Subject: Robot arm for welding cells, 400 a year

We supply robot arms to builders of welding cells, who fit them into their own lines. We need a floor-mounted six-axis robot arm with an arc torch. It must also have the strength to carry workpieces when the torch is off.

It carries 165 kg, torch included, with the centre of mass 138 mm ahead of the tool flange, or 110 mm ahead and 130 mm off its axis. The wrist centre must reach 2.5 m from the vertical axis. Axis speeds, base to flange, are 130, 115, 125, 180, 180 and 260°/s. The arm turns through more than a full circle, and the wrist bends at least 110° each way. We expect positions to repeat within ±0.1 mm. If an axis overruns at full load and speed, the arm must stop itself and be repairable on site.

Cell frames are calculated for a 1,210 kg arm standing within 1,200 mm square. It bolts to a 30 mm steel floor plate with M20 threads at (±466, ±345) and (±360, ±456) mm from the vertical axis. The tool flange is ISO 9409-1-80-6-M8. Our cabinet supplies 400 V, 2.5 kW on average, through two MIL-DTL-5015 plugs, shells 40 and 28, with coupling nuts 73 and 53 mm across. The cell is dusty and full of spatter, so we ask for IP54.

The torch runs 1.2 mm wire under argon at about 250 A, takes standard M8 x 30 contact tips, and accepts a hose up to 26 mm across.

This is a mid-priced product: cost matters, but a stopped line costs our customers more. You have the usual shop of a robot builder, with machining, sheet metal, welding, moulding, printing, gear cutting and heat treatment, plus foundries, forges and suppliers of drives, bearings and electrical parts.

The designer's answer:

## What 165 kg does at full stretch

The load weighs 1.62 kN. About the wrist's bending axis its lever is 215 mm to the flange plus 138 mm, so gravity gives 1,619 x 0.353 = 571 N m. With the wrist's own parts I estimate 586 N m. Off the flange axis it gives 1,619 x 0.130 = 210 N m.

Links of 1,075 mm and 1,459 mm (1,450 along, 160 up), 312 mm ahead of J1, reach 312 + 1,075 x sin 76° + 1,459 = 2,814 mm with the lower arm 76° forward. The load is then 2.86 m from J2 and gives 4.6 kN m. The links bring the total to about 9.5 kN m, an estimate.

## Holding the shoulder up

A motor alone would need 9,460 / (210 x 0.85) = 53 N m continuously, against 30 N m from the 5.5 kW servo. A counterweight giving 4.3 kN m at 0.5 m would weigh nearly 880 kg. I choose a spring balancer behind the shoulder.

Four nested springs give 43 N/mm together. Their rod pulls on a pin 270 mm from J2, set square to the lower arm, so the moment almost vanishes with the arm upright. Fully forward the pull is 16.2 kN at a 0.265 m lever: 4.3 kN m. About 5,160 N m remains for J2, which is rated at 5,350. With the arm about 45° forward and the forearm level, the balancer gives only 2.5 of the 8.0 kN m needed, and the remaining 5,480 N m is 2% over that rating.

## Keeping motors out of the wrist

Motors for J5 and J6 at the wrist would add about 160 N m at J2, which has none to spare. Their cables would also have to cross J4, which turns ±360°. All three wrist motors therefore sit at the elbow and drive nested shafts of 40, 25 and 12 mm through the forearm.

The 12 mm shaft turns at 43.3 x 101 = 4,380 rpm. Supported only at its ends it would whirl just under 1,000 rpm. Ball bearings between the shafts at two places raise that to an estimated 6,500 rpm.

## Six axes, torque against need

J1 carries no gravity moment. Its 30 N m motor drives 184:1 through a 24/158 gear pair and a hollow cycloidal reducer, for 4,400 N m rated and 11,000 peak. The hollow centre leaves room for the cables.

J2 and J3 have 210:1 cycloidal reducers with their own main bearings. J3 needs about 3,980 N m and has 24 x 210 x 0.85 = 4,280. The load makes 1,619 x 1.81 = 2,930 of that, so the links' estimated 1,050 may grow by 28%.

J4 needs 586 N m with the wrist bent square; its reducer allows 700. J5 has 6.4 x 160 x 0.75 = 770 N m rated and 1,070 peak, through a mitre pair and a size 45 strain wave set. J6 needs 210 N m and has 281, limited by its size 32 set.

## Iron where stiffness counts

Turntable, lower arm, elbow and wrist are ductile iron sand castings; the base is cast iron. At 400 a year patterns pay, and cores give hollow boxes with walls of about 10 mm. Aluminium would save mass, but the same section would bend about 2.4 times as far. Each iron casting carries machining stock on its seats, and the base's outer walls are drafted 1°. Both reducer seats of the lower arm are milled in one clamping, which keeps J2 and J3 parallel.

The forearm is S355 tube, 150 x 8 mm. At its rear end, bored to 136 mm for the socket's spigot, the load at rest gives 1,619 x 1.39 / 107 cm³ = 21 MPa. The arm's own weight and every start and stop add to it, so the welds' fatigue life has to be worked out. Cast steel sockets are butt-welded on, and the weldment is then turned between centres so that both ends share one axis.

The small spur gears are hobbed and case-hardened 16MnCr5, ground in the bore and on one face. The flanks are only barrel-polished, so they will run louder than ground ones. The J1 centre gear is hobbed from 42CrMo4 that is already quenched and tempered, so no later heat moves its teeth.

## Stopping a runaway

A rigid stop would send the blow into castings and reducers. Steel that folds takes the energy and can be replaced.

On J1 a fixed dog would allow less than a full turn, so the dog pushes a shuttle 21° either way along a slot. At each end lies a square tube. Folding at about 100 kN over 75 mm, it absorbs 7.5 kJ; I estimate 7.1 kJ at full load, reach and speed. A drive still pushing adds up to 11,000 x 0.075 / 0.268 = 3.1 kJ, which is too much for it.

J2 and J3 end on turned steel cups. The drive's peak and gravity press J2's cup with (13,400 + 5,160) / 0.246 = 75 kN; its 402 mm² wall yields at 143 kN. J3's sees 73 kN and yields at 125. Normal torque leaves both unharmed.

## Base, flange and torch

Eight M20 x 90 screws pass 60 mm of foot and use the floor plate's full 30 mm. J2's peak and the balancer together, 17.7 kN m, put about 8 kN on the worst anchor when the arm points across a corner of the base.

The two sockets stand 70 mm apart in a notch. The nuts' radii add to 63 mm, so 7 mm remains between them.

The flange closes the J6 drum, 110 mm across, where the standard has a rim of 100 mm. At 110 mm tools could centre only in the bore, so the flange's front is stepped down to 100 mm over a height of 8 mm. Its own sixteen M4 screws have room only on a 100 mm circle; they are sunk below the step, and their pockets notch the rim. The torch sits on a bought collision mount. Its copper neck has 53 mm² at its weakest section, 4.7 A/mm² at 250 A. Holder and neck are insulated, so of the live parts only the contact tip and the wire can be touched.

## Cables through a turning arm

The main harness rises on J1's axis through a pipe of 110 mm bore and a 44 mm hole in the deck. Over 510 mm of free length, 185° of turn is 363° per metre. One conduit then loops round the shoulder and slides under a plate and strap on the lower arm, so its loops share slack. Near the ends of J2 and J3 it bends on about 40 to 55 mm, tighter than advised. That is a wear point on 400 V wires, so its loops must grow to the advised radius, with the room for them worked out; the plate and strap stay removable.

## Building and servicing it

The J1 unit and turntable go onto the base and are bolted from inside. Then come the J2 reducer, lower arm and J2 motor. The balancer is closed in a press and hung with the arm upright, when its pull is only 5 kN. The elbow follows, then the forearm with its bench-built wrist, and last the wrist motors, covers and torch.

The outer cheek, which carries one of the balancer's two pivot pins, is dowelled to its own turntable, with the holes reamed together; the two stay a pair. Gear rooms have grease nipples and outlets, and each axis has reamed holes for a mastering gauge.

## Check against the request

- Payload: met at rest by the drives' ratings for both load positions on every axis but J2; the wrist bearings under the tilting load are to be tested. Missed on J2, which needs 102% of its rating by estimated masses with the arm about 45° forward; springs 5% weak would add about 130 N m there, so the balancer's pull is to be tested. Of the 8,000 N m at 45° the load makes 1,619 x (0.760 + 1.450 + 0.353) = 4,150, and the links' 3,850 are estimated. With 10% on those, for error and J5's new stops, the springs must give (2,500 + 130 + 385) / 0.95 = 3,170 N m there, 27% more, by a longer free length whose stress has to be worked out. J5 keeps (1,070 - 586) / 586 = 0.8 g for acceleration, so the controller must know the load.
- Reach: met, 2,814 mm.
- Speeds: met by gearing; the fastest wrist motor turns at 5,800 of 6,000 rpm, and the fastest of the others, J3's, at 20.8 x 210 = 4,375 of 4,500. Lifting full load at full reach and 115°/s asks 5.16 x 2.0 / 0.85 = 12 kW of a 5.5 kW motor, so that is short-time duty, to be tested.
- Turning range: met, ±185°. Wrist bend: met, ±125°.
- Repeatability: to be tested.
- Running without stoppages: not shown; the lives of reducers, gears, bearings and springs must be calculated.
- Overrun: missed on J1 if its drive keeps pushing; the tube must be enlarged to take 7.1 + 3.1 = 10.2 kJ, and its slot and dog recalculated. The energy that J2's and J3's cups must take in the same case isn't worked out yet, and may change their size. All three are then to be tested. Missed on J5, which has no stops that absorb energy. It needs folding ones that act within the 125 - 110 = 15° it can spare, to be sized with their weight on J2 and J3. J4 and J6 have no end to strike and no cable of the arm crosses them, so their brakes can stop them: gravity puts at most 586 x 37 / (63 x 81) = 4.2 N m on J4's motor, and a brake as strong as that motor holds 6.4. This is to be tested with the torch's hose on, which does cross them. A crash also overloads the wrist's gears, and the reducers need inspection afterwards. Renewing J1's tube is heavy work: the screws between arm and base are reached only from below, so the whole robot must come off the floor before the arm comes off its base. The base's collar must therefore get a lidded opening to each tube and be recalculated there.
- Mass: missed. I estimate 1,330 kg, 10% over what the cell frames are calculated for, so 120 kg, and whatever J5's stops and the tubes' lids add, must come out of the iron castings; which walls can spare it without too much loss of stiffness has to be worked out, and the first arm weighed.
- Footprint: met, about 1,004 x 1,040 mm over the side pads' screws.
- Floor pattern, plugs, contact tip and hose: met.
- Tool flange: met for bolt circle, threads, 50 mm centring bore, dowel and 100 mm rim. The screws' pockets take 16 x 9.2° = 147° of the rim, which leaves 59% of it, spread all round, to centre on.
- 400 V supply: met. Average draw of 2.5 kW: to be tested.
- IP54: missed at the elbow's fan, which has no protection rating and an open plug behind 8 mm vents; a sealed fan and plug must replace them. The rest is to be tested.
- Torch at 250 A: neck temperature to be tested.
- Volume of 400 a year: met by the choice of processes. Cost: not costed; castings, bought parts and labour still need pricing.

Some casting risk remains. The forearm's front socket and the junction box's foot may hold small voids. The balancer can's thick floor corner may hold a shrinkage void, so first articles are radiographed there.

The model that follows has none of these changes yet. I hold its release for the conduit, springs, stops on J1 to J3 and J5, tube openings, welds, part lives, fan, cost and mass.

design.py (build123d, millimetres) builds the pieces and their assembly, and ends with product, the parts list, where each made piece names the folder of its shop programs. Its other words: bodies: what moves as one, the first standing still; joins: how the copies of a body hold; joints: a tree, each at 0 in the pose drawn; stops: copies that meet at the end of a range; loops: pins that close a linkage; couples: gears, screws, belts and cables; followers: pushed along until they touch; springs: their two ends; order: each copy with the way it comes from, and how far; show: about six seconds of the product at work; stands: false if it is held, hung or bolted down; mounted: what a wall, door or bench holds; pushed: stays until it is moved on; part_of: the larger machine; yearly: how many are made in a year; spec: the ratings, loads, sizes and flows of such a product; drives: what moves each axis; tools: tool points with their payload; harnesses: wires and cables with their ends, holds and runs, cut to length; tolerances: datums, sizes and fits that matter, by piece. Part 1 of 5:

FILE: design.py
"""Six-axis industrial robot, 165 kg class, with spring balancer and arc torch."""

import functools
from dataclasses import dataclass
from math import acos, asin, atan2, copysign, cos, degrees, dist, hypot, pi, radians, sin, sqrt, tan

from build123d import *


# ---------------------------------------------------------------- axes and links
J2_X, J2_Z = -312, 808
ARM_LENGTH, ARM_RISE = 1075, 31
FORE_Y, FORE_Z, FORE_LENGTH = 58, 160, 1450
FLANGE_X = -215
TRUNNION, CAN_Y = (303, 820), -258
CRANK = 270


def polar(r, angle, at=(0, 0)):
    return at[0] + r * cos(radians(angle)), at[1] + r * sin(radians(angle))


SHOULDER = (J2_X, J2_Z)
J3_X, J3_Z = polar(ARM_LENGTH, ARM_RISE, SHOULDER)
CRANK_PIN = polar(CRANK, ARM_RISE - 90, SHOULDER)
CAN_RISE = degrees(atan2(TRUNNION[1] - CRANK_PIN[1], TRUNNION[0] - CRANK_PIN[0]))
EYE_X = -dist(TRUNNION, CRANK_PIN)

FLOOR_PLATE = 30  # the feet stand on the welding cell's steel floor plate, which is anchored to the concrete and tapped M20 right through

# Each link's pieces are drawn about that link's joint; base and turntable from the underside of the feet.
FLOOR = Pos(0, 0, FLOOR_PLATE)
ARM = FLOOR * Pos(J2_X, 0, J2_Z) * Rot(0, -ARM_RISE, 0)
ELBOW = FLOOR * Pos(J3_X, 0, J3_Z)
WRIST = ELBOW * Pos(-FORE_LENGTH, FORE_Y, FORE_Z)
CAN = FLOOR * Pos(TRUNNION[0], CAN_Y, TRUNNION[1]) * Rot(0, -CAN_RISE, 0)
ROD = CAN * Pos(EYE_X, 0, 0)

PRESS, HEAVY_PRESS = 0.03, 0.09  # interference of a press fit: ground; turned or drawn
RING_PRESS = 0.01  # interference of a bearing ring
HUB_SLIP = 0.03  # play of a keyed hub that is pushed on by hand and set in retaining compound
SLIP, WIDE_SLIP = 0.05, 0.2  # play of a pilot or plain bearing; of a main reducer's pilot
DOWEL_FLOAT, DOWEL_PLAY = 0.5, 0.02  # slot of a dowel that clocks a piloted piece: room each way along it, play across it
BLEND = 5  # radius on the edges of the large castings
GASKET, GASKET_GAP = 3, 2  # closed-cell foam, and what it is squeezed to

# ---------------------------------------------------------------- features
ADD, CUT, COMMON = Mode.ADD, Mode.SUBTRACT, Mode.INTERSECT
WAY = {"X": Vector(1, 0, 0), "Y": Vector(0, 1, 0), "Z": Vector(0, 0, 1)}
# ISO 4762: pitch, clearance hole, head, hexagon, counterbore
METRIC = {3: (0.5, 3.4, 5.5, 2.5, 6.5), 4: (0.7, 4.5, 7, 3, 8), 5: (0.8, 5.5, 8.5, 4, 10), 6: (1, 6.6, 10, 5, 11), 8: (1.25, 9, 13, 6, 15),
          10: (1.5, 11, 16, 8, 18), 12: (1.75, 13.5, 18, 10, 20), 16: (2, 17.5, 24, 14, 26), 20: (2.5, 22, 30, 17, 34), 24: (3, 25, 36, 19, 40)}
# DIN 6885, by shaft: key width, key height, depth in the shaft, depth in the hub; the two hollow shafts have the low keys of part 3
KEYS = {12: (4, 4, 2.5, 1.8), 16: (5, 5, 3, 2.3), 24: (8, 7, 4, 3.3), 25: (5, 3, 1.9, 1.2), 35: (10, 8, 5, 3.3), 40: (5, 3, 1.9, 1.2)}


def spot(axis, h, at=(0, 0)):
    """The point at h along an axis; at gives the other two coordinates in the order x, y, z."""
    return Vector({"X": (h, *at), "Y": (at[0], h, at[1]), "Z": (*at, h)}[axis])


def seat(axis, h, at=(0, 0), way=1, turn=0):
    """Stands a piece that is drawn along z on that point."""
    return Plane(spot(axis, h, at), spot(axis, 0, polar(1, turn)), WAY[axis] * way).location


def radial(axis, h, r, angle, at=(0, 0)):
    """Stands a piece that is drawn along z on a round face, pointing outward."""
    return Plane(spot(axis, h, polar(r, angle, at)), WAY[axis], spot(axis, 0, polar(1, angle))).location


def ring(d, count, first=0, at=(0, 0)):
    return [polar(d / 2, first + 360 * k / count, at) for k in range(count)]


def grid(us, vs):
    return [(u, v) for u in us for v in vs]


def quartered(points):
    """An outline that is symmetric both ways, from its first quarter."""
    half = [*points, *[(-u, v) for u, v in points[::-1]]]
    return [*half, *[(-u, -v) for u, v in half]]


def octagon(side, corner, at=(0, 0)):
    return [(at[0] + u, at[1] + v) for u, v in quartered([(side / 2, side / 2 - corner), (side / 2 - corner, side / 2)])]


def rect(u0, u1, v0, v1):
    return [(u0, v0), (u1, v0), (u1, v1), (u0, v1)]


def push(axis, sketch, a, b, mode=ADD):
    extrude(seat(axis, min(a, b), way=-1 if axis == "Y" else 1) * sketch, abs(b - a), dir=WAY[axis], mode=mode)


def prism(axis, points, a, b, r=0, mode=ADD):
    with BuildSketch() as outline:
        Polygon(*points, align=None)
        if r:
            fillet(outline.vertices(), r)
    push(axis, outline.sketch, a, b, mode)


def drafted(points, z0, z1, draft=1, r=0):
    """A tapering prism, with its upright and top edges rounded by r."""
    with BuildPart() as block:
        with BuildSketch(Plane.XY.offset(z0)):
            Polygon(*points, align=None)
        extrude(amount=z1 - z0, taper=draft)
        if r:
            fillet(block.edges() - block.edges().group_by(Axis.Z)[0], r)
    add(block.part)


def disc(axis, d, a, b, *spots, mode=ADD):
    with BuildSketch() as circles:
        with Locations(*(spots or [(0, 0)])):
            Circle(d / 2)
    push(axis, circles.sketch, a, b, mode)


def slot(axis, width, start, end, a, b, mode=ADD):
    with BuildSketch() as outline:
        SlotCenterPoint(((start[0] + end[0]) / 2, (start[1] + end[1]) / 2), end, width)
    push(axis, outline.sketch, a, b, mode)


def spun(axis, profile, at=(0, 0), r=0, mode=ADD):
    """Revolves a half section of (radius, place along the axis), its corners rounded by r."""
    with BuildSketch(Plane(spot(axis, 0, at), spot(axis, 0, (1, 0)), spot(axis, 0, (1, 0)).cross(WAY[axis]))) as section:
        Polygon(*profile, align=None)
        if r:
            fillet([v for v in section.vertices() if v.X > r], r)
    revolve(section.sketch, Axis(spot(axis, 0, at), WAY[axis]), mode=mode)


def sector(profile, half, mode=ADD):
    """Revolves a section about z, through that angle each side of +x."""
    with BuildSketch(Plane.XZ.rotated((0, 0, -half))) as section:
        Polygon(*profile, align=None)
    revolve(section.sketch, Axis.Z, 2 * half, mode=mode)


def foot_blend(r, z, width, at=(0, 0)):
    """A concave blend round the foot of an upright cylinder."""
    with BuildSketch(Plane((*at, 0), WAY["X"], -WAY["Y"])) as section:
        with BuildLine():
            Polyline((r + width, z), (r + width, z - 2), (r - 3, z - 2), (r - 3, z + width), (r, z + width))
            RadiusArc((r, z + width), (r + width, z), -1.2 * width)
        make_face()
    revolve(section.sketch, Axis((*at, 0), WAY["Z"]))


def stepped(outside, inside=0, edge=0.5):
    """Half section of a turned piece. Each side reads place, diameter, place ... (a pair of diameters is a cone); outer corners and mouths get a lead-in chamfer."""
    def side(row):
        ends = [(d if isinstance(d, tuple) else (d, d), (a, b)) for a, d, b in zip(row[::2], row[1::2], row[2::2])]
        return list(dict.fromkeys((d / 2, h) for ds, hs in ends for d, h in zip(ds, hs)))

    corners = side(outside) + side(inside if isinstance(inside, tuple) else (outside[0], inside, outside[-1]))[::-1]
    profile = []
    for p, q, s in zip(corners[-1:] + corners, corners, corners[1:] + corners):
        back, on = dist(p, q), dist(q, s)
        square = ((q[0] - p[0]) * (s[1] - q[1]) - (q[1] - p[1]) * (s[0] - q[0])) / back / on > 0.99
        if edge and square and q[0] and min(back, on) > 2.2 * edge and (q in side(outside) or q[1] in (outside[0], outside[-1])):
            profile += [tuple(u + (v - u) * edge / far for u, v in zip(q, to)) for to, far in ((p, back), (s, on))]
        else:
            profile.append(q)
    return profile


@dataclass
class Bore:
    """A drilled hole: plain, "tap", "ream" or "flat" (a counterbore)."""
    at: Vector
    along: Vector
    d: float
    depth: float
    kind: str = "plain"
    through: bool = False

    @property
    def core(self):
        """Diameter and depth of the tap drill."""
        pitch = METRIC[self.d][0]
        return round(self.d - pitch + 0.01, 1), self.depth + (0 if self.through else 2 * pitch)

    def moved(self, place):
        return Bore((place * Pos(self.at)).position, (place * Pos(self.along)).position - place.position, self.d, self.depth, self.kind, self.through)


def holes(axis, d, a, b, spots, kind="plain", through=False):
    return [Bore(spot(axis, a, at), WAY[axis] * copysign(1, b - a), d, abs(b - a), kind, through) for at in spots]


def clamp_holes(axis, a, b, spots):
    """Holes by which a large piece is bolted to the machine's table."""
    return holes(axis, 7, a, b, spots, through=True)


def grease_way(place, length):
    """An M8 port; a thick wall is drilled on beyond the thread."""
    port = holes("Z", 8, 0, -length, [(0, 0)], "tap", True) if length <= 13 else holes("Z", 8, 0, -11, [(0, 0)], "tap") + holes("Z", 6.8, 0, -length, [(0, 0)], through=True)
    return [h.moved(place) for h in port]


def gauge_hole(*place):
    """One on each side of an axis: a two-pin gauge enters both only in the mastering pose, which is the one drawn."""
    return [h.moved(radial(*place)) for h in holes("Z", 4, 0, -5, [(0, 0)], "ream")]


def drill(bores):
    def cutter(hole, d, depth):
        return Solid.make_cylinder(d / 2, depth, Plane(hole.at, z_dir=hole.along))

    for cutters in ([cutter(h, h.d, h.depth) for h in bores if h.kind != "flat"],
                    [cutter(h, h.d, h.depth) for h in bores if h.kind == "flat"],
                    [cutter(h, *h.core) for h in bores if h.kind == "tap" and not h.through]):
        if cutters:
            add(cutters, mode=CUT)


FASTENINGS = []  # class 12.9, tightened with thread locker, which also seals those that end in a grease room


@dataclass(eq=False)
class Bolts:
    """A group of cap screws. head: where they bear; joint: where the thread starts; sunk: the face that is counterbored; out: where a through thread ends."""
    body: str
    frame: Location
    size: int
    length: int
    axis: str
    head: float
    joint: float
    spots: list
    sunk: float = None
    out: float = None
    repeats: tuple = (Location(),)

    def __post_init__(self):
        self.way, self.kind = copysign(1, self.joint - self.head), f"M{self.size}x{self.length}"
        self.places = [self.frame * place * seat(self.axis, self.head, at, -self.way) for place in self.repeats for at in self.spots]
        before = sum(len(b.places) for b in FASTENINGS if b.kind == self.kind)
        self.names = [f"Screw {self.kind}-{before + k + 1}" for k in range(len(self.places))]
        FASTENINGS.append(self)

    def clear(self, a=None, b=None):
        sunk = [] if self.sunk is None or a is not None else holes(self.axis, METRIC[self.size][4], self.sunk, self.head, self.spots, "flat")
        start = next(h for h in (a, self.sunk, self.head) if h is not None)
        return holes(self.axis, METRIC[self.size][1], start, self.joint if b is None else b, self.spots, through=True) + sunk

    def tapped(self):
        end = self.head + self.way * (self.length + 2 * METRIC[self.size][0]) if self.out is None else self.out
        return [h.moved(place) for place in self.repeats for h in holes(self.axis, self.size, self.joint, end, self.spots, "tap", self.out is not None)]


PINNINGS = []


@dataclass(eq=False)
class Dowels:
    """Parallel pins, half on each side of a joint. host: the copy that they are pressed into; way: the side on which they stand out."""
    host: str
    frame: Location
    d: int
    length: int
    axis: str
    joint: float
    way: int
    spots: list

    def __post_init__(self):
        self.kind = f"{self.d}x{self.length}"
        self.places = [self.frame * seat(self.axis, self.joint - self.way * self.length / 2, at, self.way) for at in self.spots]
        before = sum(len(p.places) for p in PINNINGS if p.kind == self.kind)
        self.names = [f"Dowel {self.kind}-{before + k + 1}" for k in range(len(self.places))]
        PINNINGS.append(self)

    def reamed(self, side, out=None):
        """side: along the axis from the joint; out: the face where a through hole ends."""
        return holes(self.axis, self.d, self.joint, self.joint + side * (self.length / 2 + 1) if out is None else out, self.spots, "ream", out is not None)

    def slotted(self, part, side, out=None):
        """A pilot centres that part and the pin only clocks it, so its seat there is a slot that points to the axis."""
        with BuildPart() as piece:
            add(part)
            for at in self.spots:
                ends = ring(2 * DOWEL_FLOAT, 2, degrees(atan2(at[1], at[0])), at)
                slot(self.axis, self.d + DOWEL_PLAY, *ends, self.joint, self.joint + side * (self.length / 2 + 1) if out is None else out, CUT)
        return piece.part


# J2 and J3 end on steel cups that bear the drive's peak unharmed. An overrun folds the cup, which is then renewed: diameter and length
CRUSH_CUPS = {"J2": (36, 46), "J3": (32, 32)}
CUP_WALL, CUP_FLOOR = 4, 6  # a screw through the floor holds each on its block, and takes none of the blow
OVERRUN, CUP_OVERRUN = 1, 0.5  # degrees from the end of an axis's range to its stop: J1; J2 and J3
STOP_HALF = 22  # half the width of a cup's block


def beside(angle, r, off, at=(0, 0)):
    """The point that lies so far off the radius at that angle."""
    return polar(off, angle + 90, polar(r, angle, at))


def stop_block(angle, radii, end, a, b):
    """A dog whose face lies on the radius at that angle about y; its back slopes down to the end."""
    near, far = radii
    prism("Y", [beside(angle, r, off) for r, off in ((near, 0), (far, 0), (far, end / 3), (near, end))][::1 if end > 0 else -1], a, b, 2)


def cup_place(joint, angle, r, y, side, at):
    """A crush cup whose rim lies on the radius at that angle about y; side: 1 if its foot is further round the circle."""
    return radial("Y", y, -CRUSH_CUPS[joint][1], angle - 90 * side, polar(r, angle, at))


def cup_profile(joint, bolts):
    d, length = CRUSH_CUPS[joint]
    return stepped((0, d, length), (0, METRIC[bolts.size][1], CUP_FLOOR, d - 2 * CUP_WALL, length))


def hub_keyway(shaft, a, b, axis="Z"):
    width, _, _, depth = KEYS[shaft]
    prism(axis, rect(0, shaft / 2 + depth, -width / 2, width / 2), a, b, mode=CUT)


def key_slot(shaft, middle, length, mode=CUT):
    """A keyseat on the +x side of a shaft along z; added, it is the key of a bought shaft."""
    width, height, depth, _ = KEYS[shaft]
    run = (length - width) / 2
    slot("X", width, (0, middle - run), (0, middle + run), shaft / 2 - depth, shaft / 2 - depth + height, mode)


GROOVE_DEPTH = 2.4


def ring_groove(axis, bore, face, way, at=(0, 0)):
    """Face groove that squeezes an O-ring of 3 mm cord by a fifth."""
    spun(axis, rect(bore / 2 - 0.5, bore / 2 + 3.5, face, face + way * GROOVE_DEPTH), at, mode=CUT)


def turned(axis, profile, bores=(), grooves=()):
    with BuildPart() as piece:
        spun(axis, profile)
        for d, a, b in grooves:
            spun(axis, rect(d / 2, max(r for r, _ in profile), a, b), mode=CUT)
        drill(bores)
    return piece.part


def plate(axis, points, a, b, r, bores=(), windows=()):
    with BuildPart() as piece:
        prism(axis, points, a, b, r)
        for window in windows:
            prism(axis, window, a, b, 3, CUT)
        drill(bores)
    return piece.part


def folded(axis, line, thickness, radius, a, b):
    """Sheet bent along a centre line, with that inside radius."""
    with BuildSketch() as section:
        with BuildLine():
            FilletPolyline(*line, radius=radius + thickness / 2)
        trace(line_width=thickness)
    push(axis, section.sketch, a, b)


# ---------------------------------------------------------------- gear teeth, 20 degree involute
# Each gear's teeth are cut so much thinner: a mesh has 0.24 of play, of which the quench takes 0.08 at most. Bore and face are ground after it,
# and the flanks are polished in a barrel instead of ground; the large centre gear is cut after all its heat treatment
BACKLASH = 0.12


def half_gap(module, teeth, r):
    """Half the angle of a tooth gap at radius r."""
    pitch, angle = module * teeth / 2, radians(20)
    roll = acos(min(1, pitch * cos(angle) / r))
    return pi / 2 / teeth + BACKLASH / 2 / pitch - (tan(angle) - angle) + tan(roll) - roll


def cut_teeth(module, teeth, a, b):
    """Spur teeth about z, with a tooth on +x."""
    pitch = module * teeth / 2
    root, tip = pitch - 1.25 * module, pitch + 1.05 * module
    start = max(root, pitch * cos(radians(20)))
    flank = [polar(r, degrees(half_gap(module, teeth, r))) for r in (root, start, (start + tip) / 2, tip)]
    other = [(x, -y) for x, y in flank]
    with BuildSketch() as gap:
        with BuildLine():
            Polyline(*dict.fromkeys([flank[1], flank[0], other[0], other[1]]))
            ThreePointArc(*other[1:])
            Polyline(other[3], (tip + module, 0), flank[3])
            ThreePointArc(*flank[1:])
        make_face()
    push("Z", Sketch([Rot(0, 0, 360 * (k + 0.5) / teeth) * gap.face() for k in range(teeth)]), a, b, CUT)


def meshed(turn, teeth, toward, mate_teeth):
    """How far a gear is turned that meshes with one of that turn, in that direction from it."""
    return toward + 180 + ((toward - turn) * teeth + 180) / mate_teeth


@dataclass
class Spur:
    module: float
    teeth: int
    face: tuple
    profile: list
    shaft: int = 0
    bores: tuple = ()


def spur_gear(gear):
    with BuildPart() as piece:
        spun("Z", gear.profile)
        cut_teeth(gear.module, gear.teeth, *gear.face)
        if gear.shaft:
            hub_keyway(gear.shaft, min(h for _, h in gear.profile), max(h for _, h in gear.profile))
        drill(gear.bores)
    return piece.part


@dataclass
class Mitre:
    """A straight mitre gear with its apex at the origin."""
    module: float
    teeth: int
    shaft: int
    front: float
    back: float
    land: float = 0
    lip: float = 0  # length of the narrower bore at the front, which the shaft's end stops on

    def heel(self, height):
        """Radius and z on the back cone, so high above the pitch cone."""
        pitch = self.module * self.teeth / 2
        return pitch + height / sqrt(2), pitch - height / sqrt(2)

    def flank(self):
        """Half width and height of the gap at the heel: the middle and the edge of the round root, then three points of the flank."""
        teeth = self.teeth * sqrt(2)
        pitch = self.module * teeth / 2
        curve = [polar(pitch + k * self.module, degrees(half_gap(self.module, teeth, pitch + k * self.module))) for k in (-0.7, 0.2, 1.1)]
        return [(0, -1.2 * self.module), (curve[0][1] - 0.02, -0.95 * self.module), *[(w, r - pitch) for r, w in curve]]

    @property
    def profile(self):
        tip, root, bore = self.heel(0.9 * self.module), self.heel(-1.4 * self.module), (self.shaft + HUB_SLIP) / 2
        toe = self.front / root[1]
        back = [(root[0], self.back - 1), (self.land / 2, self.back - 1), (self.land / 2, self.back)] if self.land else [(root[0], self.back)]
        mouth = [(bore, self.front + self.lip), (bore - 2, self.front + self.lip), (bore - 2, self.front)] if self.lip else [(bore, self.front + 0.3), (bore + 0.3, self.front)]
        return [(root[0] * toe, self.front), (tip[0] * toe - 0.4, tip[1] * toe + 0.4), (tip[0] * toe + 0.45, tip[1] * toe + 0.4),
                tip, root, *back, (bore + 0.3, self.back), (bore, self.back - 0.3), *mouth]


def mitre_gear(gear):
    def gap(size):
        left, right = ([Vector(gear.heel(e)[0], side * w, gear.heel(e)[1]) * size for w, e in gear.flank()] for side in (1, -1))
        lines, arcs = (left[1:3], right[1:3], (left[4], right[4])), (left[2:], right[2:], (left[1], left[0], right[1]))
        return Wire([*(Edge.make_line(*ends) for ends in lines), *(Edge.make_three_point_arc(*points) for points in arcs)])

    cutter = Solid.make_loft([gap(0.65), gap(1.05)], ruled=True)
    with BuildPart() as piece:
        spun("Z", gear.profile)
        with PolarLocations(0, gear.teeth, 180 / gear.teeth):
            add(cutter, mode=CUT)
        hub_keyway(gear.shaft, 0, gear.back)
    return piece.part


# ---------------------------------------------------------------- servo motors (bought): flange face at z = 0, shaft toward -z
@dataclass
class Servo:
    name: str
    kg: float
    side: int
    length: int
    flange: int
    foot: int
    pilot: float
    circle: int
    screw: int
    shaft: int
    collar: int
    reach: int
    end_screw: int
    dome: int

    def spots(self, at=(0, 0)):
        return ring(self.circle, 4, 45, at)

    @property
    def seal(self):
        """Bore of the O-ring round the pilot."""
        return round(self.pilot) + 2


SERVO = "AC servo motor 400 V {} kW, {} N m at standstill, {} rpm at most, with shaft seal, 24 V brake and absolute encoder"
# the standard servo flanges: pilot, bolt circle and shaft 114.3, 200 and 35; 110, 145 and 24; 80, 100 and 16
BIG = Servo(SERVO.format(5.5, 30, 4500), 27, 160, 245, 174, 18, 114.3, 200, 12, 35, 6, 58, 10, 28)
MID = Servo(SERVO.format(4.5, 24, 4500), 15, 118, 200, 130, 14, 110, 145, 8, 24, 6, 58, 8, 20)
SMALL = Servo(SERVO.format(2, 6.4, 6000), 5.9, 88, 146, 92, 10, 80, 100, 6, 16, 20, 61, 6, 18)
CAP = 12  # thickness of the red end plate


def servo_case(m):
    body = octagon(m.side, round(0.28 * m.side))
    with BuildPart() as case:
        prism("Z", octagon(m.flange, round(0.1 * m.flange)), 0, m.foot, 3)
        prism("Z", body, m.foot, m.length, 3)
        spun("Z", stepped((-3, m.pilot - SLIP, 0)))
        disc("Z", 3, m.foot + 10, m.length - 10, *[p for s in (-8, 8) for p in ring(m.side / cos(radians(s)), 4, s)][1:4], *ring(m.side / cos(radians(8)), 4, 8)[1:], mode=CUT)
        for z in (0.45, 0.62, 0.79):  # cooling notches
            prism("Z", rect(-m.side / 2, 3 - m.side / 2, -6, 6), round(z * m.length), round(z * m.length) + 10, mode=CUT)
        if m is SMALL:  # angled M12 power socket, its mouth toward the flange
            prism("Z", rect(m.side / 2 - 1, m.side / 2 + 17, -9, 9), m.length - 22, m.length - 2, 2)
        else:  # M23 power socket and M12 brake socket
            disc("X", 28, m.side / 2 - 2, m.side / 2 + 8, (0, m.length - 22))
            disc("X", 16, m.side / 2 - 2, m.side / 2 + 8, (0, m.length - 55))
        spun("Z", stepped((-3, m.shaft + 6.2, m.foot, round(0.56 * m.side), m.length - 40, round(0.8 * m.side), m.length), edge=0), mode=CUT)
        ring_groove("Z", m.seal, 0, 1)
        drill(holes("Z", METRIC[m.screw][1], m.foot, 0, m.spots()))
    return case.part


def servo_rotor(m):
    with BuildPart() as rotor:
        spun("Z", stepped((-m.reach, m.shaft, -m.collar, m.shaft + 6, m.foot + 1, round(0.56 * m.side) - 2, m.length - 41, 14, m.length + CAP + 6)))
        key_slot(m.shaft, -(m.reach + m.collar) / 2, m.reach - m.collar - 3, ADD)
        disc("Z", m.end_screw, -m.reach, 24 - m.reach, mode=CUT)
    return rotor.part


def servo_brake(m):
    return turned("Z", stepped((m.length - 40, round(0.8 * m.side), m.length - 4), 14.4))


def servo_encoder(m):
    return turned("Z", stepped((m.length, round(0.4 * m.side), m.length + CAP + 10), 14.4))


def servo_cap(m):
    top, boss = m.length + CAP + m.dome, round(0.54 * m.side)
    with BuildPart() as cap:
        prism("Z", octagon(m.side + 2, round(0.28 * m.side) + 2), m.length, m.length + CAP, 2)
        chamfer(cap.edges().group_by(Axis.Z)[-1], 1.5)
        drafted(octagon(boss + 10, round(0.25 * boss) + 3), m.length + CAP, m.length + CAP + 1.5, 5)
        drafted(octagon(boss, round(0.25 * boss)), m.length + CAP, top - 3, 5)
        for u, v in ((0.32, 0.09), (0.09, 0.32)):  # stiffening cross
            prism("Z", rect(-round(u * boss), round(u * boss), -round(v * boss), round(v * boss)), top - 3, top, 1)
        disc("X", 14, boss / 2 - 5, boss / 2 + 4, (0, m.length + CAP + 9))  # M12 encoder socket
        disc("Z", round(0.1 * boss), top - 5, top - 3, *ring(round(0.8 * boss), 8, 22.5), mode=CUT)  # dimples
        for corner, off in grid(range(45, 360, 90), (-round(0.075 * m.side), round(0.075 * m.side))):  # screw notches
            notch = polar(off, corner + 90, polar(round(0.46 * m.side), corner))
            slot("Z", round(0.06 * m.side), notch, polar(20, corner, notch), m.length, m.length + CAP, CUT)
        disc("Z", round(0.4 * m.side), m.length, m.length + CAP + 10, mode=CUT)
    return cap.part


# ---------------------------------------------------------------- base
BASE_HALF, BASE_TOP, BASE_END_TOP, FOOT_TOP, BASE_WALL, BASE_DRAFT = 502, 241, 224, 70, 10, 1
BASE_PLAN = quartered([(456, 262), (436, 262), (287, 430), (287, BASE_HALF)])
J1_SEAT, J1_PILOT, J1_SEAT_D, WELL_UNDER = 215, 150, 410, 190
NOTCH_X, NOTCH_HALF, NOTCH_TOP = 440, 46, 160
FEET = [rect(*sorted((sx * 259, sx * BASE_HALF)), *sorted((sy * 240, sy * BASE_HALF))) for sx, sy in grid((-1, 1), (-1, 1))]
ANCHORS = quartered([(466, 345), (360, 456)])
JACKS = quartered([(392, 356)])
BOTH_ENDS = (Location(), Rot(0, 0, 180))
PAD_X, PAD_Z, PAD = 91, 133, (58, 160, 16)
PAD_BOSS = 476  # inner face of the boss behind each pad
PAD_PLACES = tuple(end * Pos(x, -BASE_HALF, 0) * Rot(-BASE_DRAFT, 0, 0) * Pos(0, 0, PAD_Z) for end in BOTH_ENDS for x in (-PAD_X, PAD_X))
# each panel is screwed down on four bosses, with a gasket round its opening
PANEL_BACK, PANEL_FACE, PANEL_MIDDLE, PANEL_OPENING, PANEL_BOSS = NOTCH_X + GASKET_GAP, NOTCH_X + GASKET_GAP + 4, (0, NOTCH_TOP / 2), rect(-39, 39, 19, 141), 9
PANEL_PLACES = REAR_PANEL, FRONT_PANEL = Pos(28, 0, 0), BOTH_ENDS[1]  # the rear notch is shallower, so that a hand can turn the nuts
# MIL-DTL-5015 box receptacles, shells 40 and 28, whose plugs' nuts are 73 and 53 across: height, flange, pitch of the screws, screw, rear body, barrel
SOCKETS = {"Power socket": (111, 69.9, 55.6, 4, 55, 62), "Signal socket": (41, 50.8, 39.7, 3, 41, 46)}
SOCKET_BACK, SOCKET_FLANGE, SOCKET_MOUTH = PANEL_FACE - 18, PANEL_FACE + 4, PANEL_FACE + 26
TIE_ROD, TIE_BOSS = (335, -19), 190
TIE_ROD_HOLE = holes("Z", 10, TIE_BOSS, TIE_BOSS + 22, [TIE_ROD], "tap")
# a pan, bedded in sealant on a ledge, shuts the base from below; a breather drain in it lets condensate out
PAN, LEDGE_Z = quartered([(428, 58), (490, 58), (490, 255), (425, 255), (275, 425), (275, 490)]), (14, 22)
PAN_OPENING = quartered([(412, 74), (474, 74), (474, 239), (418, 239), (259, 418), (259, 474)])
PAN_CORNER, DRAIN_AT, DRAIN_HOLE = 6, (-60, 0), 16
# J1 turns more than once round: a dog, let into the reducer's case, drives a shuttle along a greased slot in the collar, up to a steel tube at either end.
# An overrun folds the tube at 100 kN over 75, which takes the 7.1 kJ of full load, reach and speed; the tube is then renewed
J1_RANGE, J1_FLANGE_Z, SLOT_R, SHUTTLE_Z, SLOT_CORNER = 185, 306, (252, 296), (254, 304), 10.5
DOG_R, DOG_Z, CRUSH_R, CRUSH_SIDE, CRUSH_WALL = (243, 268), (288, 318), 268, 30, 3
SLOT_UNDER, SLOT_OVER = SHUTTLE_Z[0] - 18, DOG_Z[0] - 2  # faces of the block round the slot
DOG_HALF, SHUTTLE_HALF, CRUSH_HALF = 7, 8, 12  # degrees
SHUTTLE_TRAVEL = J1_RANGE + OVERRUN - 180 + DOG_HALF + SHUTTLE_HALF
CRUSH_ANGLE = SHUTTLE_TRAVEL + SHUTTLE_HALF + CRUSH_HALF
SLOT_HALF = CRUSH_ANGLE + CRUSH_HALF + 0.2
CRUSH_PLACES = [Rot(0, 0, side * CRUSH_ANGLE - 90) * Pos(0, CRUSH_R, SHUTTLE_Z[0] + CRUSH_SIDE / 2) for side in (-1, 1)]

ANCHOR_BOLTS = Bolts("base", FLOOR, 20, 90, "Z", 60, 0, ANCHORS, sunk=FOOT_TOP)  # 30 of thread in the cell's floor plate
J1_CARRIER_BOLTS = Bolts("base", FLOOR, 16, 50, "Z", WELL_UNDER, J1_SEAT, ring(350, 16, 11.25))
PAD_BOLTS = Bolts("base", FLOOR, 16, 25, "Y", -4, 0, grid([0], (-33, 33)), sunk=-PAD[2], out=26, repeats=PAD_PLACES)
STRIP_BOLTS = Bolts("base", FLOOR, 6, 12, "Z", BASE_END_TOP + 2, BASE_END_TOP, grid([484], (-60, -20, 20, 60)), sunk=BASE_END_TOP + 8, out=BASE_END_TOP - BASE_WALL, repeats=BOTH_ENDS)
PANEL_BOLTS = Bolts("base", FLOOR, 5, 16, "X", PANEL_FACE, PANEL_BACK, grid((-37, 37), (10, NOTCH_TOP - 10)), out=NOTCH_X - BASE_WALL, repeats=PANEL_PLACES)
SOCKET_BOLTS = {name: Bolts("base", FLOOR * REAR_PANEL, size, 8, "X", SOCKET_FLANGE, PANEL_FACE, ring(pitch * sqrt(2), 4, 45, (0, z)), out=PANEL_BACK)
                for name, (z, _, pitch, size, _, _) in SOCKETS.items()}
PAN_BOLTS = Bolts("base", FLOOR, 5, 10, "Z", LEDGE_Z[0] - 2, LEDGE_Z[0], quartered([(482, 100), (482, 230), (345, 333), (267, 470), (90, 482)]), out=LEDGE_Z[1])
EARTH_BOLT = Bolts("base", FLOOR, 6, 12, "Z", WELL_UNDER - 1, WELL_UNDER, [(100, 0)])  # on bare metal, over a ring terminal
BASE_HOLES = (EARTH_BOLT.tapped() + ANCHOR_BOLTS.clear() + J1_CARRIER_BOLTS.clear() + PAD_BOLTS.tapped() + STRIP_BOLTS.tapped() + PANEL_BOLTS.tapped()
              + PAN_BOLTS.tapped() + holes("Z", 20, FOOT_TOP, 0, JACKS, through=True) + TIE_ROD_HOLE + gauge_hole("Z", 258, 328, 20)
              + [h.moved(end) for end in BOTH_ENDS for h in holes("Y", 12, 320, 302, grid((-30, 30), [284]))])


def arc_block(radii, half, z0, z1, r):
    """Part of a ring about z, that angle each side of +x, with its upright edges rounded by r."""
    with BuildPart() as block:
        sector(rect(*radii, z0, z1), half)
        fillet(block.edges().filter_by(Axis.Z), r)
    return block.part


def shuttle_slot(stock=0):
    inner, outer = SLOT_R
    return arc_block((inner + stock, outer - stock), SLOT_HALF - degrees(stock / CRUSH_R), SHUTTLE_Z[0] + stock, J1_FLANGE_Z, SLOT_CORNER)


def base_outside():
    with BuildPart() as skin:
        drafted(octagon(2 * BASE_HALF, 52), 0, FOOT_TOP, BASE_DRAFT, BLEND)
        drafted(BASE_PLAN, 0, BASE_TOP, BASE_DRAFT, BLEND)
        drafted(quartered([(BASE_HALF, 267)]), 0, BASE_END_TOP, BASE_DRAFT, BLEND)
        spun("Z", [(0, 220), (329, 220), (327, 262), (306, 303), (0, 303)], r=4)
        foot_blend(327, BASE_TOP, 14)
    return skin.part


def base_casting(stock=0):
    inner, notches = BASE_HALF - BASE_WALL, ((-1, -NOTCH_X), (1, NOTCH_X + REAR_PANEL.position.X))
    with BuildPart() as room:
        drafted(quartered([(446, 252), (431, 252), (277, 426), (277, inner)]), 0, BASE_TOP - BASE_WALL, BASE_DRAFT)
        drafted(quartered([(inner, 257)]), 0, BASE_END_TOP - BASE_WALL, BASE_DRAFT)
        prism("Z", quartered([(BASE_HALF, BASE_HALF)]), *LEDGE_Z, mode=CUT)
        prism("Z", PAN_OPENING, *LEDGE_Z, 8)
        spun("Z", [(0, 220), (317, 220), (316, 259), (299, 292), (0, 292)], r=4)
        for sx, sy in grid((-1, 1), (-1, 1)):
            prism("Z", [(sx * x, sy * y) for x, y in ((484, 275), (484, 442), (442, 484), (297, 484), (297, 436), (440, 275))], 0, FOOT_TOP - 22, 6)
        disc("Z", 56, 0, FOOT_TOP, *ANCHORS, *JACKS, mode=CUT)
        disc("Z", 26, TIE_BOSS, BASE_TOP, TIE_ROD, mode=CUT)
        spun("Z", [(0, WELL_UNDER - stock), (200 - stock, WELL_UNDER - stock), (205, WELL_UNDER + 5), (258, WELL_UNDER + 5), (286, 300), (0, 300)], mode=CUT)
        for angle in (22.5 + 45 * k for k in range(8)):  # ribs under the well
            slot("Z", 10, polar(215, angle), polar(560, angle), 110, 300, CUT)
        for side, floor in notches:
            prism("X", rect(-NOTCH_HALF - BASE_WALL, NOTCH_HALF + BASE_WALL, -20, NOTCH_TOP + BASE_WALL), floor - side * BASE_WALL, side * BASE_HALF, 8, CUT)
            prism("Y", rect(-70, 70, 218, 250), side * 322, side * BASE_HALF, 5, CUT)
            slot("Y", 26, (-30, 284), (30, 284), side * 292, side * 320, CUT)
            for x in (-PAD_X, PAD_X):
                slot("Y", 40, (x, PAD_Z - 33), (x, PAD_Z + 33), side * PAD_BOSS, side * BASE_HALF, CUT)
    with BuildPart() as base:
        add(base_outside())
        for sx, sy in grid((-1, 1), (-1, 1)):  # raised fields for the warning labels
            prism("Z", [(sx * x, sy * y) for x, y in ((420, 285), (309, 410), (303, 405), (414, 280))], 95, 216)
            prism("Y", rect(*sorted((sx * 140, sx * 270)), 131, 193), sy * (BASE_HALF - 6), sy * (BASE_HALF - 1), 3)
        add(room.part, mode=CUT)
        if stock:
            extrude(base.faces().group_by(Axis.Z)[0], stock)
            prism("Z", quartered([(BASE_HALF, 240)]), -stock, 0, mode=CUT)
        spun("Z", [(0, J1_SEAT + stock), (J1_SEAT_D / 2, J1_SEAT + stock), (J1_SEAT_D / 2, J1_SEAT - 5), (250, J1_SEAT - 5), (276, 304), (0, 304)], mode=CUT)
        sector([(244, 208), (256, 208), (266, SLOT_UNDER), (320, SLOT_UNDER), (320, 262), (303, 295), (275, 295), (275, SLOT_OVER), (244, SLOT_OVER)], SLOT_HALF + 11)
        add(shuttle_slot(stock), mode=CUT)
        disc("Z", J1_PILOT - 2 * stock, 180, 220, mode=CUT)
        prism("Y", rect(-259, 259, -20, 14), -BASE_HALF, BASE_HALF, 3, CUT)
        for side, floor in notches:
            prism("Y", [(-64, 242), (-47, 228), (47, 228), (64, 242)], side * 343, side * BASE_HALF, mode=CUT)
            prism("X", rect(-NOTCH_HALF, NOTCH_HALF, -20, NOTCH_TOP), floor, side * BASE_HALF, 3, CUT)
            prism("X", PANEL_OPENING, floor, floor - side * 30, 3, CUT)
            disc("X", PANEL_BOSS, floor, floor + side * GASKET_GAP, *PANEL_BOLTS.spots)
    return base.part


def make_base():
    with BuildPart() as base:
        add(base_casting())
        drill(BASE_HOLES)
    return base.part


PAD_OUTLINE, PAD_CORNER = quartered([(PAD[0] / 2, PAD[1] / 2)]), 14


def make_side_pad():
    return plate("Y", PAD_OUTLINE, -PAD[2], 0, PAD_CORNER, PAD_BOLTS.clear())


def make_level_strip():
    return plate("Z", rect(472, 496, -122, 122), BASE_END_TOP, BASE_END_TOP + 8, 2, STRIP_BOLTS.clear())


PANEL = rect(-45, 45, 2, NOTCH_TOP - 2)
BATTERY_BOARD, BATTERY_POSTS, CELL_HOLDERS = (108, 76), quartered([(49, 33)]), [(-8, 17.5), (-8, -17.5)]
BATTERY_PLACE = seat("X", -PANEL_BACK + 8, PANEL_MIDDLE, turn=270)
BATTERY_BOLTS = Bolts("base", FLOOR, 3, 6, "Z", 1.6, 0, BATTERY_POSTS, repeats=(BATTERY_PLACE,))
CONNECTOR_PANEL_HOLES = PANEL_BOLTS.clear() + [hole for name, (z, *_, body, _) in SOCKETS.items() for hole in SOCKET_BOLTS[name].tapped() + holes("X", body + 1, PANEL_FACE, PANEL_BACK, [(0, z)])]
BATTERY_PANEL_HOLES = (PANEL_BOLTS.clear() + holes("X", 3, PANEL_FACE, PANEL_BACK, [(v, PANEL_MIDDLE[1] + u) for u, v in BATTERY_POSTS], "tap", True)
                       + holes("X", 6, PANEL_FACE, PANEL_BACK, [PANEL_MIDDLE], "tap", True))


def make_connector_panel():
    return plate("X", PANEL, PANEL_BACK, PANEL_FACE, 4, CONNECTOR_PANEL_HOLES)


def make_battery_panel():
    return plate("X", PANEL, PANEL_BACK, PANEL_FACE, 4, BATTERY_PANEL_HOLES)


def make_panel_gasket():
    return plate("X", PANEL, NOTCH_X, NOTCH_X + GASKET, 4, holes("X", PANEL_BOSS, NOTCH_X, NOTCH_X + GASKET, PANEL_BOLTS.spots), [PANEL_OPENING])


def make_battery_board():
    return plate("Z", quartered([(BATTERY_BOARD[0] / 2, BATTERY_BOARD[1] / 2)]), 0, 1.6, 0, holes("Z", 3.2, 0, 1.6, BATTERY_POSTS + [(x, y + v) for x, y in CELL_HOLDERS for v in (-7.5, 7.5)]))


def make_panel_knob():
    return turned("Z", stepped((-6, 6, 0, 12, 10, 24, 15)))


def base_socket(name):
    z, flange, _, _, body, barrel = SOCKETS[name]
    with BuildPart() as socket:
        prism("X", rect(-flange / 2, flange / 2, z - flange / 2, z + flange / 2), PANEL_FACE, SOCKET_FLANGE, 4)
        spun("X", stepped((SOCKET_BACK, body, SOCKET_FLANGE - 2, barrel, SOCKET_MOUTH), (SOCKET_BACK, 0, SOCKET_MOUTH - 16, barrel - 6, SOCKET_MOUTH)), (0, z))
        drill(SOCKET_BOLTS[name].clear())
    return socket.part


def make_base_pan():
    return plate("Z", PAN, PAN_BOLTS.head, PAN_BOLTS.joint, PAN_CORNER, PAN_BOLTS.clear() + holes("Z", DRAIN_HOLE, PAN_BOLTS.head, PAN_BOLTS.joint, [DRAIN_AT]))


def make_breather_drain():
    return turned("Z", stepped((-6, DRAIN_HOLE + 6, 0, DRAIN_HOLE + 0.5, 2, (DRAIN_HOLE + 3, DRAIN_HOLE - 1), 4), 5))


def make_stop_shuttle():
    return arc_block((SLOT_R[0] + WIDE_SLIP / 2, SLOT_R[1] - WIDE_SLIP / 2), SHUTTLE_HALF, *SHUTTLE_Z, 1)


def make_crush_tube():
    """Square tube along x, mitred so that both ends point to J1's axis."""
    half, slope = CRUSH_SIDE / 2, tan(radians(CRUSH_HALF))
    with BuildPart() as tube:
        prism("X", quartered([(half, half)]), -CRUSH_R, CRUSH_R, 2 * CRUSH_WALL)
        prism("X", quartered([(half - CRUSH_WALL, half - CRUSH_WALL)]), -CRUSH_R, CRUSH_R, CRUSH_WALL, CUT)
        prism("Z", [(sx * (CRUSH_R + y) * slope, y) for sx, y in ((-1, -half), (1, -half), (1, half), (-1, half))], -half, half, mode=COMMON)
    return tube.part


# ---------------------------------------------------------------- J1: hollow cycloidal reducer, centre gear and pinion
J1_FACE, J1_SPIGOT, PIPE_D, GEAR_Z = 354, 500, 120, 468
J1_MODULE, J1_TEETH, J1_RATIO = 3, (158, 24), 28
J1_MOTOR, J1_MOTOR_Z = polar(J1_MODULE * sum(J1_TEETH) / 2, 45), 630
J1_PINION_TURN = meshed(0, J1_TEETH[0], 45, J1_TEETH[1])
J1_CASE_BOLTS = Bolts("turntable", FLOOR, 16, 50, "Z", 326, J1_FACE, ring(552, 16, 11.25), sunk=J1_FLANGE_Z, out=388)
DOG_PLACE = Rot(0, 0, 180)
DOG_BOLTS = Bolts("turntable", FLOOR, 10, 35, "Z", DOG_Z[0] + 11, DOG_Z[1], grid([255], (-16, 16)), sunk=DOG_Z[0], repeats=(DOG_PLACE,))
CENTRE_GEAR_BOLTS = Bolts("centre gear", FLOOR * Pos(0, 0, GEAR_Z), 10, 30, "Z", 14, 0, ring(196, 8), sunk=25)
J1_MOTOR_BOLTS = Bolts("turntable", FLOOR, 12, 40, "Z", J1_MOTOR_Z + BIG.foot, J1_MOTOR_Z, BIG.spots(J1_MOTOR), out=600)
J1_PINION_BOLT = Bolts("J1 rotor", FLOOR, 10, 25, "Z", J1_MOTOR_Z - 63, J1_MOTOR_Z - 58, [J1_MOTOR])
GEAR_CLAMPS = clamp_holes("Z", 25, 0, ring(400, 4))
CENTRE_GEAR = Spur(J1_MODULE, J1_TEETH[0], (0, 25), stepped((0, J1_MODULE * (J1_TEETH[0] + 2), 25), (0, 142, 9, 150 - 2 * RING_PRESS, 25)), bores=CENTRE_GEAR_BOLTS.clear() + GEAR_CLAMPS)
GEAR_WINDOWS, GEAR_WINDOW_D = ring(330, 8, 22.5), 96
# the pinion runs in a bearing of its own just above its teeth, whose outer ring floats in the deck
PINION_BEARING_Z, PINION_SEAT = 516, 90.02
PINION_SHOULDER = J1_MOTOR_Z - BIG.collar - PINION_BEARING_Z
PINION_JOURNAL = (55 + RING_PRESS, PINION_SHOULDER - 20, PINION_SHOULDER)
J1_PINION = Spur(J1_MODULE, J1_TEETH[1], (128, 159), stepped((0, 54, PINION_JOURNAL[1], PINION_JOURNAL[0], PINION_SHOULDER, 62, 128, J1_MODULE * (J1_TEETH[1] + 2), 159), (0, BIG.shaft + 0.02, 53, 44, 159)), BIG.shaft)
CABLE_PIPE = stepped((225, PIPE_D, 514), 110, 1)
J1_WASHER = stepped((0, 43, 4), 11)


def make_j1_reducer_case():
    with BuildPart() as case:
        spun("Z", stepped((222, 480, J1_FLANGE_Z, 596, J1_FACE, J1_SPIGOT - WIDE_SLIP, J1_FACE + 10, 494, GEAR_Z - 6), (222, 400.4, 430.5, 222, GEAR_Z - 6), 1))
        ring_groove("Z", 510, J1_FACE, -1)
        add(DOG_PLACE * arc_block((DOG_R[0] - SLIP, DOG_R[1] + SLIP), DOG_HALF + 0.01, *DOG_Z, 3), mode=CUT)
        drill(J1_CASE_BOLTS.clear() + DOG_BOLTS.tapped())
    return case.part

def make_stop_dog():
    with BuildPart() as dog:
        add(arc_block(DOG_R, DOG_HALF, *DOG_Z, 3))
        drill(DOG_BOLTS.clear())
    return dog.part


def make_j1_reducer_carrier():
    return turned("Z", stepped((J1_SEAT - 10, J1_PILOT - WIDE_SLIP, J1_SEAT, 400, 430), (J1_SEAT - 10, 110, 225, PIPE_D - HEAVY_PRESS, 295.8, 176.4, 310.2, 160.4, 430), 1), J1_CARRIER_BOLTS.tapped())


def make_j1_reducer_input():
    return turned("Z", stepped((-172, 176, -158, 160, -24, 220, 0, 142 - SLIP, 6), 128, 1), CENTRE_GEAR_BOLTS.tapped())


def make_centre_gear():
    with BuildPart() as gear:
        add(spur_gear(CENTRE_GEAR))
        disc("Z", GEAR_WINDOW_D, *CENTRE_GEAR.face, *GEAR_WINDOWS, mode=CUT)
    return gear.part


def make_j1_pinion():
    return spur_gear(J1_PINION)


def make_j1_washer():
    return turned("Z", J1_WASHER)


def make_cable_pipe():
    return turned("Z", CABLE_PIPE)


# ---------------------------------------------------------------- turntable
DECK, DECK_D, DECK_FRONT, DRUM_D, DRUM_Y = 530, 820, 411, 430, (-122, 140)
J2_FACE, J2_PILOT, J2_RECESS, J2_MOTOR_Y, J2_OUTPUT, J2_RATIO = -92, 316, 380, -45, -222, 210
CHEEK_Y, INNER_CHEEK_Y, TRUNNION_D = (-468, -425), (-107, -48), 50
TABLE_RING_D, J2_MOTOR_PAD, CHEEK_BOSS_D, INNER_BOSS_D = 670, 244, 104, 100
J1_STOOL = (ring(232, 12, 15, J1_MOTOR), 20)  # outline and corner radius of its flange
DRUM_FEED = (-170, -72)
CHEEK_FOOT, CHEEK_SEAT = rect(0, 210, -424, -378), DECK + 2
PIPE_SEAL, DECK_HOLE = (120, 150, 12), 44
BOX = rect(-33, 300, -42, 30)
BOX_TOP, BOX_WALL = 687, 5
CONDUIT_D, CONDUIT_SLANT = 39, 20
CONDUIT_START = Pos(-194, -412, 585) * Rot(0, 0, CONDUIT_SLANT)
J2_LEAN = 90 - ARM_RISE
J2_RANGE = (J2_LEAN - 60, J2_LEAN + 76)
# a dog and the lug on the lower arm, at these angles, meet two crush cups beside the drum
J2_LUGS, J2_STOP_R, J2_STOP_Y, J2_STOP_FACE = (300, 55), 246, -148, CRUSH_CUPS["J2"][1]
J2_STOPS = [(lug + ARM_RISE + limit + side * CUP_OVERRUN, side) for lug, limit, side in zip(J2_LUGS, J2_RANGE, (-1, 1))]
J2_CUPS = [cup_place("J2", angle, J2_STOP_R, J2_STOP_Y, side, SHOULDER) for angle, side in J2_STOPS]
J2_STRUT_FEET = ((-182, -210), (-364, -340))  # each cup stands on a strut that runs down to the deck
CRANK_LOWEST = polar(CRANK, ARM_RISE - 90 + J2_RANGE[0] - 7, SHOULDER)  # the crank pin, with the rear cup folded
AT_SHOULDER = (Pos(J2_X, 0, J2_Z),)
TRUNNION_PLACES = (seat("Y", CHEEK_Y[0], TRUNNION), seat("Y", INNER_CHEEK_Y[1], TRUNNION, -1))

J2_CASE_BOLTS = Bolts("turntable", FLOOR, 12, 50, "Y", J2_FACE - 28, J2_FACE, ring(344, 16, 11.25), repeats=AT_SHOULDER)
J2_MOTOR_BOLTS = Bolts("turntable", FLOOR, 12, 40, "Y", J2_MOTOR_Y + BIG.foot, J2_MOTOR_Y, BIG.spots(SHOULDER), out=-70)
J2_CUP_BOLTS = Bolts("turntable", FLOOR, 6, 16, "Z", CUP_FLOOR, 0, [(0, 0)], repeats=J2_CUPS)
CHEEK_BOLTS = Bolts("turntable", FLOOR, 16, 60, "Z", 497, CHEEK_SEAT, grid(range(42, 170, 42), [-402]), sunk=495, out=564)
# the cheek is bolted to the bare turntable with a mandrel through both trunnion bores; the dowel holes are reamed through both, and the two stay a pair
CHEEK_DOWELS = Dowels("Turntable-1", FLOOR, 12, 40, "Z", CHEEK_SEAT, 1, grid((14, 196), [-402]))
TRUNNION_BOLTS = Bolts("turntable", FLOOR, 6, 16, "Z", -5, 0, ring(76, 4, 45), sunk=-10, repeats=TRUNNION_PLACES)
BOX_BOLTS = Bolts("turntable", FLOOR, 6, 16, "Z", DECK + 8, DECK, [(160, 41), (280, 41), (311, -6), (BOX[0][0] - 11, -6)])
BLOCK_BOLTS = Bolts("turntable", FLOOR, 8, 30, "Y", -486, CHEEK_Y[0], grid([-108], (560, 581)))
# a cap draws the block's rib into a groove of the conduit
BLOCK_POST, BLOCK_SPLIT, BLOCK_END = (-207, -181), CONDUIT_START.position.Y, -368
CAP_BOLTS = Bolts("turntable", FLOOR, 6, 45, "Y", BLOCK_SPLIT + 33, BLOCK_SPLIT, grid([sum(BLOCK_POST) / 2], (552, 618)), sunk=BLOCK_END)
# a clip on a post holds the harness on J1's axis
CLIP_Z, CLIP_D, CLIP_EAR = 598, 26, 32
POST_FACE = -CLIP_D / 2 - 2
CLIP_BOLT = Bolts("turntable", FLOOR, 6, 16, "Y", POST_FACE + 3, POST_FACE, [(CLIP_EAR, CLIP_Z)], out=POST_FACE - 16)
NIPPLE_PLACES = [Pos(98, 366, 541) * Rot(-68, 0, 0), Pos(J2_X, -74, J2_Z) * Rot(0, -104, 0) * Pos(0, 0, 240)]
# opened while greasing; J1's lies higher than the gears, so that they run in the grease
OUTLET_PLACES = [Rot(0, 0, 217) * Pos(312, 0, 499) * Rot(0, 98, 0), seat("Y", -50, polar(137, 14, SHOULDER))]
TURNTABLE_CLAMPS = clamp_holes("Z", DECK, 512, [polar(370, angle) for angle in (20, 135, 222, 320)])
J2_CUP = cup_profile("J2", J2_CUP_BOLTS)
TURNTABLE_HOLES = (J1_CASE_BOLTS.tapped() + J1_MOTOR_BOLTS.tapped() + J2_CASE_BOLTS.tapped() + J2_MOTOR_BOLTS.tapped() + CHEEK_BOLTS.clear()
                   + TRUNNION_BOLTS.tapped()[4:] + BOX_BOLTS.tapped() + CLIP_BOLT.tapped() + CHEEK_DOWELS.reamed(-1, CHEEK_BOLTS.sunk) + J2_CUP_BOLTS.tapped()
                   + gauge_hole("Z", 400, 335, 20) + gauge_hole("Y", -108, DRUM_D / 2, 60, SHOULDER)
                   + holes("Y", 10, DECK_FRONT, DECK_FRONT - 15, grid([s * x + 3 for s in (-1, 1) for x in (152, 172, 192, 212)], [514]), "tap")
                   + holes("Y", 12, 143, 125, [(-120, 700), (-120, 638), (-80, 638)], "tap")
                   + grease_way(NIPPLE_PLACES[0], 80) + grease_way(NIPPLE_PLACES[1], 80) + grease_way(OUTLET_PLACES[0] * Pos(0, 0, 1), 16) + grease_way(OUTLET_PLACES[1], 20))
